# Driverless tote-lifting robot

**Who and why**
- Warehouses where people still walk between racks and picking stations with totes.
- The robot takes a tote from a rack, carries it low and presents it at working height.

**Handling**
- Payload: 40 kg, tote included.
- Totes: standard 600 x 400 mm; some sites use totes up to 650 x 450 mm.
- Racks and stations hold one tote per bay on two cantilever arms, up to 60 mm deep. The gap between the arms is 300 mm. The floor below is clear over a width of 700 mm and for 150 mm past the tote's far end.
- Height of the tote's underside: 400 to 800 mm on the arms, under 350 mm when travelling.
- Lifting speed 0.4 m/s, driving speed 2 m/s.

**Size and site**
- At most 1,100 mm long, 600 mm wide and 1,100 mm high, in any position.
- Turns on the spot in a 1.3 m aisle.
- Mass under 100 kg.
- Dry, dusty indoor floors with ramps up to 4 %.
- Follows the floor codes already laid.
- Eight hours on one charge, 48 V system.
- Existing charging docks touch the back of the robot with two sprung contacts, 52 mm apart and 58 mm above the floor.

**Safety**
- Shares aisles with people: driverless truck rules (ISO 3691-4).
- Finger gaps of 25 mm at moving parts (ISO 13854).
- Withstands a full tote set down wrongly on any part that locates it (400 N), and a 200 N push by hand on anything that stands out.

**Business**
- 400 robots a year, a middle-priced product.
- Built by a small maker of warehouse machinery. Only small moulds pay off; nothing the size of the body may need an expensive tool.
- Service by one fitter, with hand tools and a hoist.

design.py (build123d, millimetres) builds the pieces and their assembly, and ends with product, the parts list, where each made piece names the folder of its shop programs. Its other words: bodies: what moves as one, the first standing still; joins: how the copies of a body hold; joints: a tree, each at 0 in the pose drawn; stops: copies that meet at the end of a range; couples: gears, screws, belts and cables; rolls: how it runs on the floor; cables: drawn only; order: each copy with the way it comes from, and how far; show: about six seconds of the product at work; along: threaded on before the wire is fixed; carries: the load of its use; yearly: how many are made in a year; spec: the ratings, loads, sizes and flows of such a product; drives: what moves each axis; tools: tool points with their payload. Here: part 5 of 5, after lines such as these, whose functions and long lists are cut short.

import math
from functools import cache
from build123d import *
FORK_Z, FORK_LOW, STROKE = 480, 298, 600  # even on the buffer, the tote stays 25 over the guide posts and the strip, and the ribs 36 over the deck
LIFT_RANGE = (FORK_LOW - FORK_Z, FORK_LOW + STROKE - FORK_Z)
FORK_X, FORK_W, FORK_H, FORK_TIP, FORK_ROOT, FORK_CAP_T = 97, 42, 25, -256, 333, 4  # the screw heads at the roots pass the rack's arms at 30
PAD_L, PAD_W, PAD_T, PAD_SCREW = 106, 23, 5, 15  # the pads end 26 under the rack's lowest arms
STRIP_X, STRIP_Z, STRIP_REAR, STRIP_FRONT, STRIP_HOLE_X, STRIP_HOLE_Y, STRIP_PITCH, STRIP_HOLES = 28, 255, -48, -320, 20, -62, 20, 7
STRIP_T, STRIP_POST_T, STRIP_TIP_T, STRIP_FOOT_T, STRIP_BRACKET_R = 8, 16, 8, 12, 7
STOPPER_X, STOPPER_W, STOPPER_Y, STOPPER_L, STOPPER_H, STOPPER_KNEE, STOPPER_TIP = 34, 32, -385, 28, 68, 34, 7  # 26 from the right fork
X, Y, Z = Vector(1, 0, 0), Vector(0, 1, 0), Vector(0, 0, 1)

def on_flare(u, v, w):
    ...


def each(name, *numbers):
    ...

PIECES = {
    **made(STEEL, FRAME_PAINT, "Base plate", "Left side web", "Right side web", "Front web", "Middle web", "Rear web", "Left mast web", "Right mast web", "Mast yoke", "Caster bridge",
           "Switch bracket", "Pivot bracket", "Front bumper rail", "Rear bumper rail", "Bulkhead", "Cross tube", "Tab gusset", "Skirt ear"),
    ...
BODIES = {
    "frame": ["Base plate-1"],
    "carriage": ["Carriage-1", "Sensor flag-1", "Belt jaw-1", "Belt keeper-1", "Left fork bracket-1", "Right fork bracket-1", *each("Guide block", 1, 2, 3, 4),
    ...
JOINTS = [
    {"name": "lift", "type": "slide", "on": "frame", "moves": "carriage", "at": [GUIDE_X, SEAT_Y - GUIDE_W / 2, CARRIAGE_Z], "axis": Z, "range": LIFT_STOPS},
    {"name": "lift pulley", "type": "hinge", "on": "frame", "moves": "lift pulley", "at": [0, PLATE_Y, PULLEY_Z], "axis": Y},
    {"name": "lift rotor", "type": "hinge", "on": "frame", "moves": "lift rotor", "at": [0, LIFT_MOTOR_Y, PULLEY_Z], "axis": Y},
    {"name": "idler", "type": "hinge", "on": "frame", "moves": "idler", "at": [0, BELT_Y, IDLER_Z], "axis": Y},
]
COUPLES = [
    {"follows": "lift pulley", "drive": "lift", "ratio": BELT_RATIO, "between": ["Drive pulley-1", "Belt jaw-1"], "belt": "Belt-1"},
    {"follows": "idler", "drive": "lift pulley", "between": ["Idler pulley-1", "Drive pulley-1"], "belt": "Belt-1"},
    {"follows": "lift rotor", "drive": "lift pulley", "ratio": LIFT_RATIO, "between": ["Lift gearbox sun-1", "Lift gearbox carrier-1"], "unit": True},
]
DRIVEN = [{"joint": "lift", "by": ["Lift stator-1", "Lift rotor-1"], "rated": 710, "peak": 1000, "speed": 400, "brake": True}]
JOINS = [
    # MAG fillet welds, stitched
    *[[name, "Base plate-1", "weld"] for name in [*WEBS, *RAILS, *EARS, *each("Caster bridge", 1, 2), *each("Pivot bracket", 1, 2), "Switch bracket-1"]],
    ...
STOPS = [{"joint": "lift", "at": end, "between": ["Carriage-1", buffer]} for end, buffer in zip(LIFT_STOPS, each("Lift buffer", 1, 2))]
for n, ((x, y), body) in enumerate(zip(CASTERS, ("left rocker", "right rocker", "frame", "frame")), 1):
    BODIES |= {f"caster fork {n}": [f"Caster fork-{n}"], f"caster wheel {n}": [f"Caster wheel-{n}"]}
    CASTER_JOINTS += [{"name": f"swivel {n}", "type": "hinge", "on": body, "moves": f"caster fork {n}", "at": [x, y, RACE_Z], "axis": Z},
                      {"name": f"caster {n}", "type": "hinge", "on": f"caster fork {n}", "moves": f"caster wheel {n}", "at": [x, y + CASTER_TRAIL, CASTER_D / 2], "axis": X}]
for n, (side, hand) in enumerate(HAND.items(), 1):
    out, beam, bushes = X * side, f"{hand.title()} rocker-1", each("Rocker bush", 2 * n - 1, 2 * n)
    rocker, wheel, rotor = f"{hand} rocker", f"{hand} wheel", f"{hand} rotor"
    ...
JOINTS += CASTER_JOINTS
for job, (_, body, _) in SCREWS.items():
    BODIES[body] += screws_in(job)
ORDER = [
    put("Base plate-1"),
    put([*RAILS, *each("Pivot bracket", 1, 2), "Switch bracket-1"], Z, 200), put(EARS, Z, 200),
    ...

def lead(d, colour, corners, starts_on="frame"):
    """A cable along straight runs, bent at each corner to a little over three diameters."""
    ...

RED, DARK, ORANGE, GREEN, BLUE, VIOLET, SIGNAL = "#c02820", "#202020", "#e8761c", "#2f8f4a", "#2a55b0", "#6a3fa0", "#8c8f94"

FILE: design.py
# 48 V, 22 A rated and 48 A peak: battery, 40 A fuse 22 from its plug, isolator, contactor and distribution block (6 mm2), then a 15 A fuse and 2 x 1.5 mm2 for each servo drive (15 A peak).
#   The precharge relay bridges the contactor through 22 ohm for 0.3 s before it closes (2.4 A at most). The chopper burns what braking and lowering give back above 57 V.
#   The charge contacts reach the battery's charge port (4 mm2, 20 A) through the 30 A fuse beside the main one; the battery's manager closes that port only at a dock.
# 24 V, 3.4 A: the converter, fed ahead of the contactor through a 5 A fuse, supplies the controller board (4 A fuse), and this the computer, the safety controller, the drives' logic,
#   the lamps, the ring light, the sounder and the upper lift sensor. The computer feeds both cameras; the safety controller the laser, the rear sensor, the lower lift sensor and the three coils.
# Each motor hangs on its drive by an orange cable, each encoder by a green one; the wheels' cables bend to follow the rockers.
#   The lift's motor reaches its drive through the shorting relay. That pulls in before the brake opens; with no current in its coil, it parts the motor from the drive and shorts its three phases.
# Each brake's coil has its own lead to the brake terminal, where two diodes feed it: one from its drive's brake output, one from the release switch.
#   The drives get the brakes' 24 V only through two relay contacts of the safety controller, in series: when these open, all three brakes close, whatever a drive does.
# Speed: the safety controller reads both wheel encoders, and selects the fields of laser and rear sensor to suit: 1.5 m ahead at 2 m/s, and 0.25 m behind and beside the tail at 0.25 m/s backward.
#   It allows 0.3 m/s while the carriage is off the lower lift sensor. With 60 ms and 2.7 m/s2, the bumpers alone suit 0.08 m/s (6.0 of their 6.5), which holds while a field is muted
#   at a dock or station, and at each start backward until the robot has crossed the strip that the mast hides, and a turn on the spot at 15 degrees a second (the tail takes 14 of its 23); it turns faster only on a fenced floor.
# Lift: over its lowest 100 the drive safely limits it to 0.1 m/s and its downward push to 80 N, and raises it again if the forks lose 60 N of their load.
# Protective stop: the laser or the rear sensor makes the drives brake under control, with the contactor closed; the robot goes on by itself 2 s after the field is clear.
# Emergency stop: either button's two contacts, a bumper's strip or overspeed take the torque off, cut the brakes' supply and drop the contactor. The reset button starts it again.
# Release: while the key is held, one pole tells the safety controller, which takes the torque off, one breaks the shorting relay's coil, and one feeds the wheels' brakes (to the left)
#   or the lift's (to the right). The lift's feed passes the relay's mirror contact, so that its brake opens only on a shorted motor: a full tote (0.72 Nm, 6 A in 0.2 ohm a phase)
#   then sinks at 0.05 m/s. The switch has its own fused 24 V from the converter, and a socket for a rescue battery; it needs neither drives nor controller.
# The front stop button's and the lamps' leads are long enough for the front cover to lift clear before they are unplugged. Only the plugged leads of the board, battery and fuse cross the battery's lid.
# The leads of the mast and the tail pass the bulkhead in grommets, and have plugs ahead of it.
# The leads are tied to the webs' bars; ties and plugs aren't drawn
CABLES = [
    lead(6, ORANGE, [(-98, 12, 116), (-98, 72, 116), (-98, 72, 66)], "left rocker"),  # left motor
    lead(6, ORANGE, [(98, 12, 116), (98, 72, 116), (98, 72, 66)], "right rocker"),  # right motor
    lead(4, GREEN, [(-32, 10, 116), (-32, 72, 116), (-32, 72, 66)], "left rocker"),  # left encoder
    lead(4, GREEN, [(32, 10, 116), (32, 72, 116), (32, 72, 66)], "right rocker"),  # right encoder
    lead(6, ORANGE, [(12, 224, 184), (48, 224, 184), (48, 258, 126), (128, 258, 126)]),  # lift motor to the shorting relay
    lead(6, ORANGE, [(0, 248, 66), (0, 248, 94), (76, 266, 121), (128, 266, 121)]),  # lift drive to the shorting relay
    lead(4, GREEN, [(36, 132, 138), (36, 132, 114), (0, 132, 114), (0, 164, 114), (0, 164, 66)]),  # lift encoder
    lead(6, RED, [(-132, -128, 194), (-154, -128, 194)]),  # battery plus to the main fuse
    lead(5, RED, [(-132, -144, 194), (-154, -144, 194)]),  # charge port to its fuse
    lead(6, RED, [(-148, 170, 92), (-148, 170, 108), (-130, 170, 120), (-130, 170, 136), (-130, 166, 146), (-130, 166, 170), (-154, 166, 170)]),  # contactor to isolator
    lead(6, RED, [(-126, 170, 92), (-126, 170, 112), (-126, 202, 120), (-126, 202, 172), (-76, 202, 172), (-76, 202, 62)]),  # contactor to distribution block
    lead(6, RED, [(-160, -116, 194), (-160, -50, 194), (-156, -40, 194), (-156, 92, 194), (-156, 92, 148), (-114, 92, 148), (-114, 140, 148), (-154, 140, 148)]),  # main fuse to isolator
    lead(6, DARK, [(-124, -103, 192), (-124, -28, 192), (-124, -16, 178), (-124, 210, 178), (-82, 210, 178), (-82, 210, 62)]),  # battery minus to distribution block
    lead(6, DARK, [(-68, 202, 62), (-68, 202, 102), (-68, 134, 102), (-116, 134, 102), (-116, 72, 102), (-116, 72, 66)]),  # power to the left drive
    lead(6, DARK, [(-44, 202, 62), (-44, 202, 102), (-44, 134, 102), (116, 134, 102), (116, 72, 102), (116, 72, 66)]),  # power to the right drive
    lead(6, DARK, [(-44, 228, 62), (-44, 228, 90), (0, 228, 90), (0, 228, 66)]),  # power to the lift drive
    lead(5, DARK, [(-44, 236, 62), (-44, 236, 88), (62, 236, 88), (62, 194, 88), (62, 194, 66)]),  # distribution block to brake chopper
    lead(4, DARK, [(-50, 202, 62), (-50, 202, 88), (-50, 156, 88), (128, 156, 88), (128, 156, 70)]),  # distribution block to converter
    lead(4, RED, [(-158, 170, 172), (-158, 262, 172), (-158, 262, 124), (-76, 262, 124), (-76, 262, 62)]),  # isolator to the block's unswitched pole
    lead(3, RED, [(-168, 144, 52), (-168, 144, 88), (-148, 144, 88), (-148, 165.2, 88)]),  # precharge relay to the contactor's battery side
    lead(3, RED, [(-150, 144, 52), (-150, 144, 88), (-126, 144, 88), (-126, 165.2, 88)]),  # precharge relay to the contactor's drive side
    lead(5, RED, [(-46, 512.1, 58), (-64, 512.1, 58), (-64, 262, 58), (-64, 262, 178), (-64, 121, 178), (-74, 111, 178), (-74, -40, 178), (-134, -40, 178), (-140, -40, 204), (-172, -40, 204), (-172, -74, 204), (-172, -84, 194), (-172, -116, 194)]),  # left charge contact to the charge fuse
    lead(5, DARK, [(46, 512.1, 58), (64, 512.1, 58), (64, 270, 58), (64, 270, 178), (64, 121, 178), (74, 111, 178), (74, -22, 178), (-66, -22, 178), (-76, -22, 192), (-112, -22, 192), (-112, -103, 192)]),  # right charge contact to battery minus
    lead(4, BLUE, [(200, 150, 70), (200, 150, 196), (156, 150, 196), (156, -84, 196), (60, -84, 196), (60, -101, 196)]),  # 24 V to the board
    lead(4, VIOLET, [(44, -101, 196), (44, -30, 196), (44, -30, 128), (44, 72, 128), (74, 72, 128), (74, 72, 66)]),  # board to the right drive: CAN and 24 V
    lead(4, VIOLET, [(54, 72, 66), (54, 72, 94), (54, 186, 94), (0, 186, 94), (0, 186, 66)]),  # right drive to lift drive: CAN, 24 V, torque off and brake supply
    lead(4, VIOLET, [(-4, 206, 66), (-4, 206, 94), (-54, 206, 94), (-54, 72, 94), (-54, 72, 66)]),  # lift drive to left drive: the same
    lead(4, SIGNAL, [(-74, 72, 66), (-74, 72, 112), (-112, 72, 112), (-112, 134, 112), (-112, 134, 158), (-112, 88, 158)]),  # left drive to the safety controller: torque off and brake supply
    lead(4, VIOLET, [(20, -101, 196), (20, -72, 196), (-16, -72, 196), (-24, -72, 202), (-50, -72, 202), (-50, -30, 202), (-50, -30, 152), (44, -30, 152), (44, 4, 152)]),  # board to computer: CAN and 24 V
    lead(4, BLUE, [(-60, -101, 196), (-60, -66, 196), (-60, -66, 160), (-60, 4, 160)]),  # board to safety controller: 24 V and status
    lead(3, VIOLET, [(-104, -146, 196), (-75, -146, 196)]),  # battery manager to board: CAN, on a five-way JST XH plug that enters no socket with 24 V
    lead(4, GREEN, [(-32, -10, 116), (-32, -34, 116), (-32, -34, 148), (-60, -34, 148), (-60, 4, 148)], "left rocker"),  # left encoder's second channel

    lead(4, GREEN, [(32, -10, 116), (32, -34, 116), (-44, -34, 116), (-44, -34, 148), (-44, 4, 148)], "right rocker"),  # right encoder's second channel
    lead(5, SIGNAL, [(-42, -218, 158), (-172, -218, 158), (-172, -98, 158), (-172, -88, 168), (-172, -62, 168), (-148, -62, 168), (-138, -62, 160), (-114, -62, 160), (-114, 4, 160)]),  # laser to safety controller: 24 V, two outputs and field select
    lead(4, GREEN, [(42, -218, 158), (170, -218, 158), (170, -71, 158), (170, -63, 168), (170, -42, 168), (126, -42, 168), (126, -17, 168), (126, -9, 152), (126, 4, 152)]),  # laser to computer: Ethernet
    lead(4, GREEN, [(0, -266, 98), (0, -218, 98), (0, -218, 146), (170, -218, 146), (170, -42, 146), (170, -42, 176), (120, -42, 176), (120, -15, 176), (120, -13, 150), (120, 4, 150)]),  # depth camera to computer
    lead(4, GREEN, [(0, 20, 156), (0, 48, 156), (0, 54, 176), (0, 78, 176), (44, 78, 176), (44, 106, 176), (44, 106, 148), (44, 88, 148)]),  # floor camera to computer
    lead(4, SIGNAL, [(176, -294, 137), (176, -294, 154), (84, -294, 154), (84, -266, 154), (182, -266, 154), (182, -62, 154), (182, -62, 182), (38, -62, 182), (38, -26, 182), (38, -26, 154), (-44, -26, 154), (-44, 4, 154)]),  # front stop button, two channels
    lead(4, SIGNAL, [(-10, 433, 768), (-10, 423, 754), (-10, 423, 730), (-10, 418, 710), (-10, 418, 41), (-20, 386, 41), (-6, 330, 41), (-6, 312, 50), (-6, 266, 50), (-52, 266, 50), (-52, 266, 148), (-52, 88, 148)]),  # rear stop button, two channels
    lead(3, SIGNAL, [(-180, 126, 160), (-126, 126, 160), (-126, 88, 160)]),  # reset button
    lead(3, SIGNAL, [(-122, 150, 42), (-122, 120, 42), (-122, 120, 154), (-122, 88, 154)]),  # contactor coil and mirror contact
    lead(3, SIGNAL, [(-150, 124, 52), (-150, 124, 154), (-126, 124, 154), (-126, 88, 154)]),  # precharge coil
    lead(3, SIGNAL, [(-247, -112, 35.5), (-170, -112, 35.5), (-170, -112, 120), (-170, -36, 120), (-126, -36, 120), (-126, -36, 148), (-126, 4, 148)]),  # front bumper
    lead(3, SIGNAL, [(-247, 112, 35.5), (-202, 112, 35.5), (-202, 112, 154), (-178, 112, 154), (-178, 132, 154), (-118, 132, 154), (-118, 88, 154)]),  # left rear bumper
    lead(3, SIGNAL, [(247, 112, 35.5), (202, 112, 35.5), (202, 112, 68), (202, 134, 68), (-44, 134, 68), (-44, 134, 152), (-44, 88, 152)]),  # right rear bumper
    lead(3, SIGNAL, [(60, 559.5, 35.5), (60, 500, 35.5), (60, 470, 48), (60, 270, 48), (60, 270, 72), (-48, 270, 72), (-48, 270, 152), (-48, 88, 152)]),  # tail bumper
    lead(3, SIGNAL, [(-134.5, 509, 35.5), (-68, 509, 35.5), (-68, 490, 35.5), (-68, 462, 48), (-68, 274, 48), (-48, 274, 48), (-48, 274, 156), (-48, 88, 156)]),  # left tail side bumper
    lead(3, SIGNAL, [(134.5, 509, 35.5), (68, 509, 35.5), (68, 490, 35.5), (68, 462, 48), (68, 270, 48), (13, 270, 48), (7, 270, 56), (-52, 270, 56), (-52, 270, 152), (-52, 88, 152)]),  # right tail side bumper
    lead(5, SIGNAL, [(-28, 488, 53), (-60, 488, 53), (-60, 292, 53), (-58, 286, 53), (-58, 265, 53), (-58, 265, 147), (-58, 88, 147)]),  # rear sensor
    lead(5, BLUE, [(-10, 433, 668), (-10, 423, 654), (-10, 423, 36), (-15, 386, 36), (-1, 334, 36), (-1, 312, 46), (-1, 264, 46), (-1, 264, 110), (44, 264, 110), (54, 264, 130), (110, 264, 130), (120, 264, 150), (149, 264, 150), (149, 228, 150), (149, 228, 128)]),  # release switch to the brake terminal: six cores
    lead(4, BLUE, [(200, 162, 70), (200, 162, 146), (200, 212, 146), (172, 212, 146), (172, 212, 128)]),  # converter to the brake terminal: 24 V for the key
    lead(4, SIGNAL, [(-46, 88, 148), (-46, 122, 148), (-46, 122, 114), (89, 122, 114), (91, 148, 114), (132, 148, 114), (132, 148, 146), (132, 212, 146), (132, 212, 128)]),  # safety controller to the brake terminal: the relay's coil, and the key's signal
    lead(4, BLUE, [(4, 206, 66), (4, 206, 114), (4, 170, 114), (144, 170, 114), (144, 170, 146), (144, 212, 146), (144, 212, 128)]),  # lift drive to the brake terminal: the three drives' brake outputs
    lead(4, BLUE, [(186, 254, 138), (186, 254, 156), (186, 226, 156), (186, 226, 128)]),  # shorting relay to the brake terminal: coil and mirror contact
    lead(4, BLUE, [(-50, 6, 116), (-50, 88, 116), (16, 88, 116), (16, 88, 162), (132, 88, 162), (132, 220, 162), (132, 220, 128)], "left rocker"),  # left brake to the brake terminal
    lead(4, BLUE, [(50, 6, 116), (50, 104, 116), (134, 104, 116), (134, 144, 116), (134, 144, 150), (134, 216, 150), (134, 216, 128)], "right rocker"),  # right brake to the brake terminal
    lead(4, BLUE, [(42, 152, 148), (88, 152, 148), (88, 152, 110), (138, 152, 110), (138, 152, 146), (138, 212, 146), (138, 212, 128)]),  # lift brake to the brake terminal
    lead(3, BLUE, [(-20, -33.5, 36), (-20, -56, 36), (-56, -56, 36), (-56, -36, 36), (-56, -36, 196), (-56, -86, 196), (-46, -92, 196), (-46, -101, 196)]),  # ring light
    lead(3, BLUE, [(-124, -330, 60), (-112, -330, 60), (-112, -330, 88), (-76, -330, 88), (-76, -330, 166), (-76, -230, 166), (-76, -230, 196), (-56, -230, 196), (-56, -191, 196)]),  # left lamp
    lead(3, BLUE, [(124, -330, 60), (112, -330, 60), (112, -330, 88), (76, -330, 88), (76, -330, 166), (76, -230, 166), (76, -230, 196), (56, -230, 196), (56, -191, 196)]),  # right lamp
    lead(3, BLUE, [(0, -283, 56), (0, -212, 56), (0, -212, 172), (-18, -212, 174), (-18, -212, 196), (-18, -191, 196)]),  # sounder
    lead(3, SIGNAL, [(0, 423, 221), (0, 423, 41), (16, 392, 41), (4, 332, 41), (4, 312, 47), (4, 274, 47), (4, 274, 77), (-44, 274, 77), (-44, 274, 157), (-44, 88, 157)]),  # lower lift sensor
    lead(3, SIGNAL, [(-44, 4, 160), (-44, -34, 160), (-44, -34, 192), (-44, -74, 192), (-14, -74, 192), (-14, -89, 192), (-14, -95, 196), (-14, -101, 196)]),  # safety controller to board: the lower sensor's signal
    lead(3, SIGNAL, [(0, 423, 811), (0, 423, 796), (10, 423, 770), (10, 423, 36), (18, 386, 36), (7, 336, 36), (7, 312, 51), (7, 278, 51), (7, 278, 83), (-43, 278, 83), (-43, 278, 177), (-43, -20, 177), (-43, -20, 197), (-43, -85, 197), (-31, -91, 197), (-31, -101, 197)]),  # upper lift sensor
]

PAYLOAD_KG, TOTE_Y, HAND_N = 40, FORK_ROOT - 300, 200
product = {
    "name": "Autonomous mobile lifting robot",
    "yearly": 400,
    "pieces": PIECES,
    "bodies": BODIES,
    "joins": JOINS,
    "joints": JOINTS,
    "stops": STOPS,
    "couples": COUPLES,
    "drives": DRIVEN,
    "tools": [{"on": "Fork arm-2", "at": [0, TOTE_Y, FORK_Z], "payload_kg": PAYLOAD_KG}],
    "rolls": {"along": [0, -1, 0], "wheels": [["left wheel", "Tyre-1"], ["right wheel", "Tyre-2"], *[[f"caster {n}", f"Caster wheel-{n}"] for n in (1, 2, 3, 4)]]},
    "cables": CABLES,
    "order": ORDER,
    "carries": [{"on": each("Fork arm", 1, 2), "newtons": 400}],
    "show": [
        {"move": {"lift": LIFT_RANGE[0]}, "seconds": 1},
        {"move": {"roll": 500}, "seconds": 1.5},
        {"move": {"lift": LIFT_RANGE[1]}, "seconds": 2},
        {"move": {"roll": 0, "lift": 0}, "seconds": 1.5},
    ],
    "spec": {
        "grams": 80000, "volts": 48, "run_hours": 8,
        # a full tote set down on the front stop, and a hand's full force on what else stands out
        "loads": [
            {"on": "Front stop-1", "newtons": 10 * PAYLOAD_KG, "way": -Z, "at": [STOPPER_X, STOPPER_Y + STOPPER_TIP / 2, STRIP_Z + STRIP_T + STOPPER_H]},
            {"on": "Guide pad-2", "newtons": HAND_N, "way": X, "at": on_flare(PAD_W / 2, 0, PAD_T)},
            {"on": "Fork arm-2", "newtons": HAND_N, "way": X, "at": [FORK_X - FORK_W / 2, FORK_TIP + 20, FORK_Z - FORK_H / 2]},
        ],
    },
}
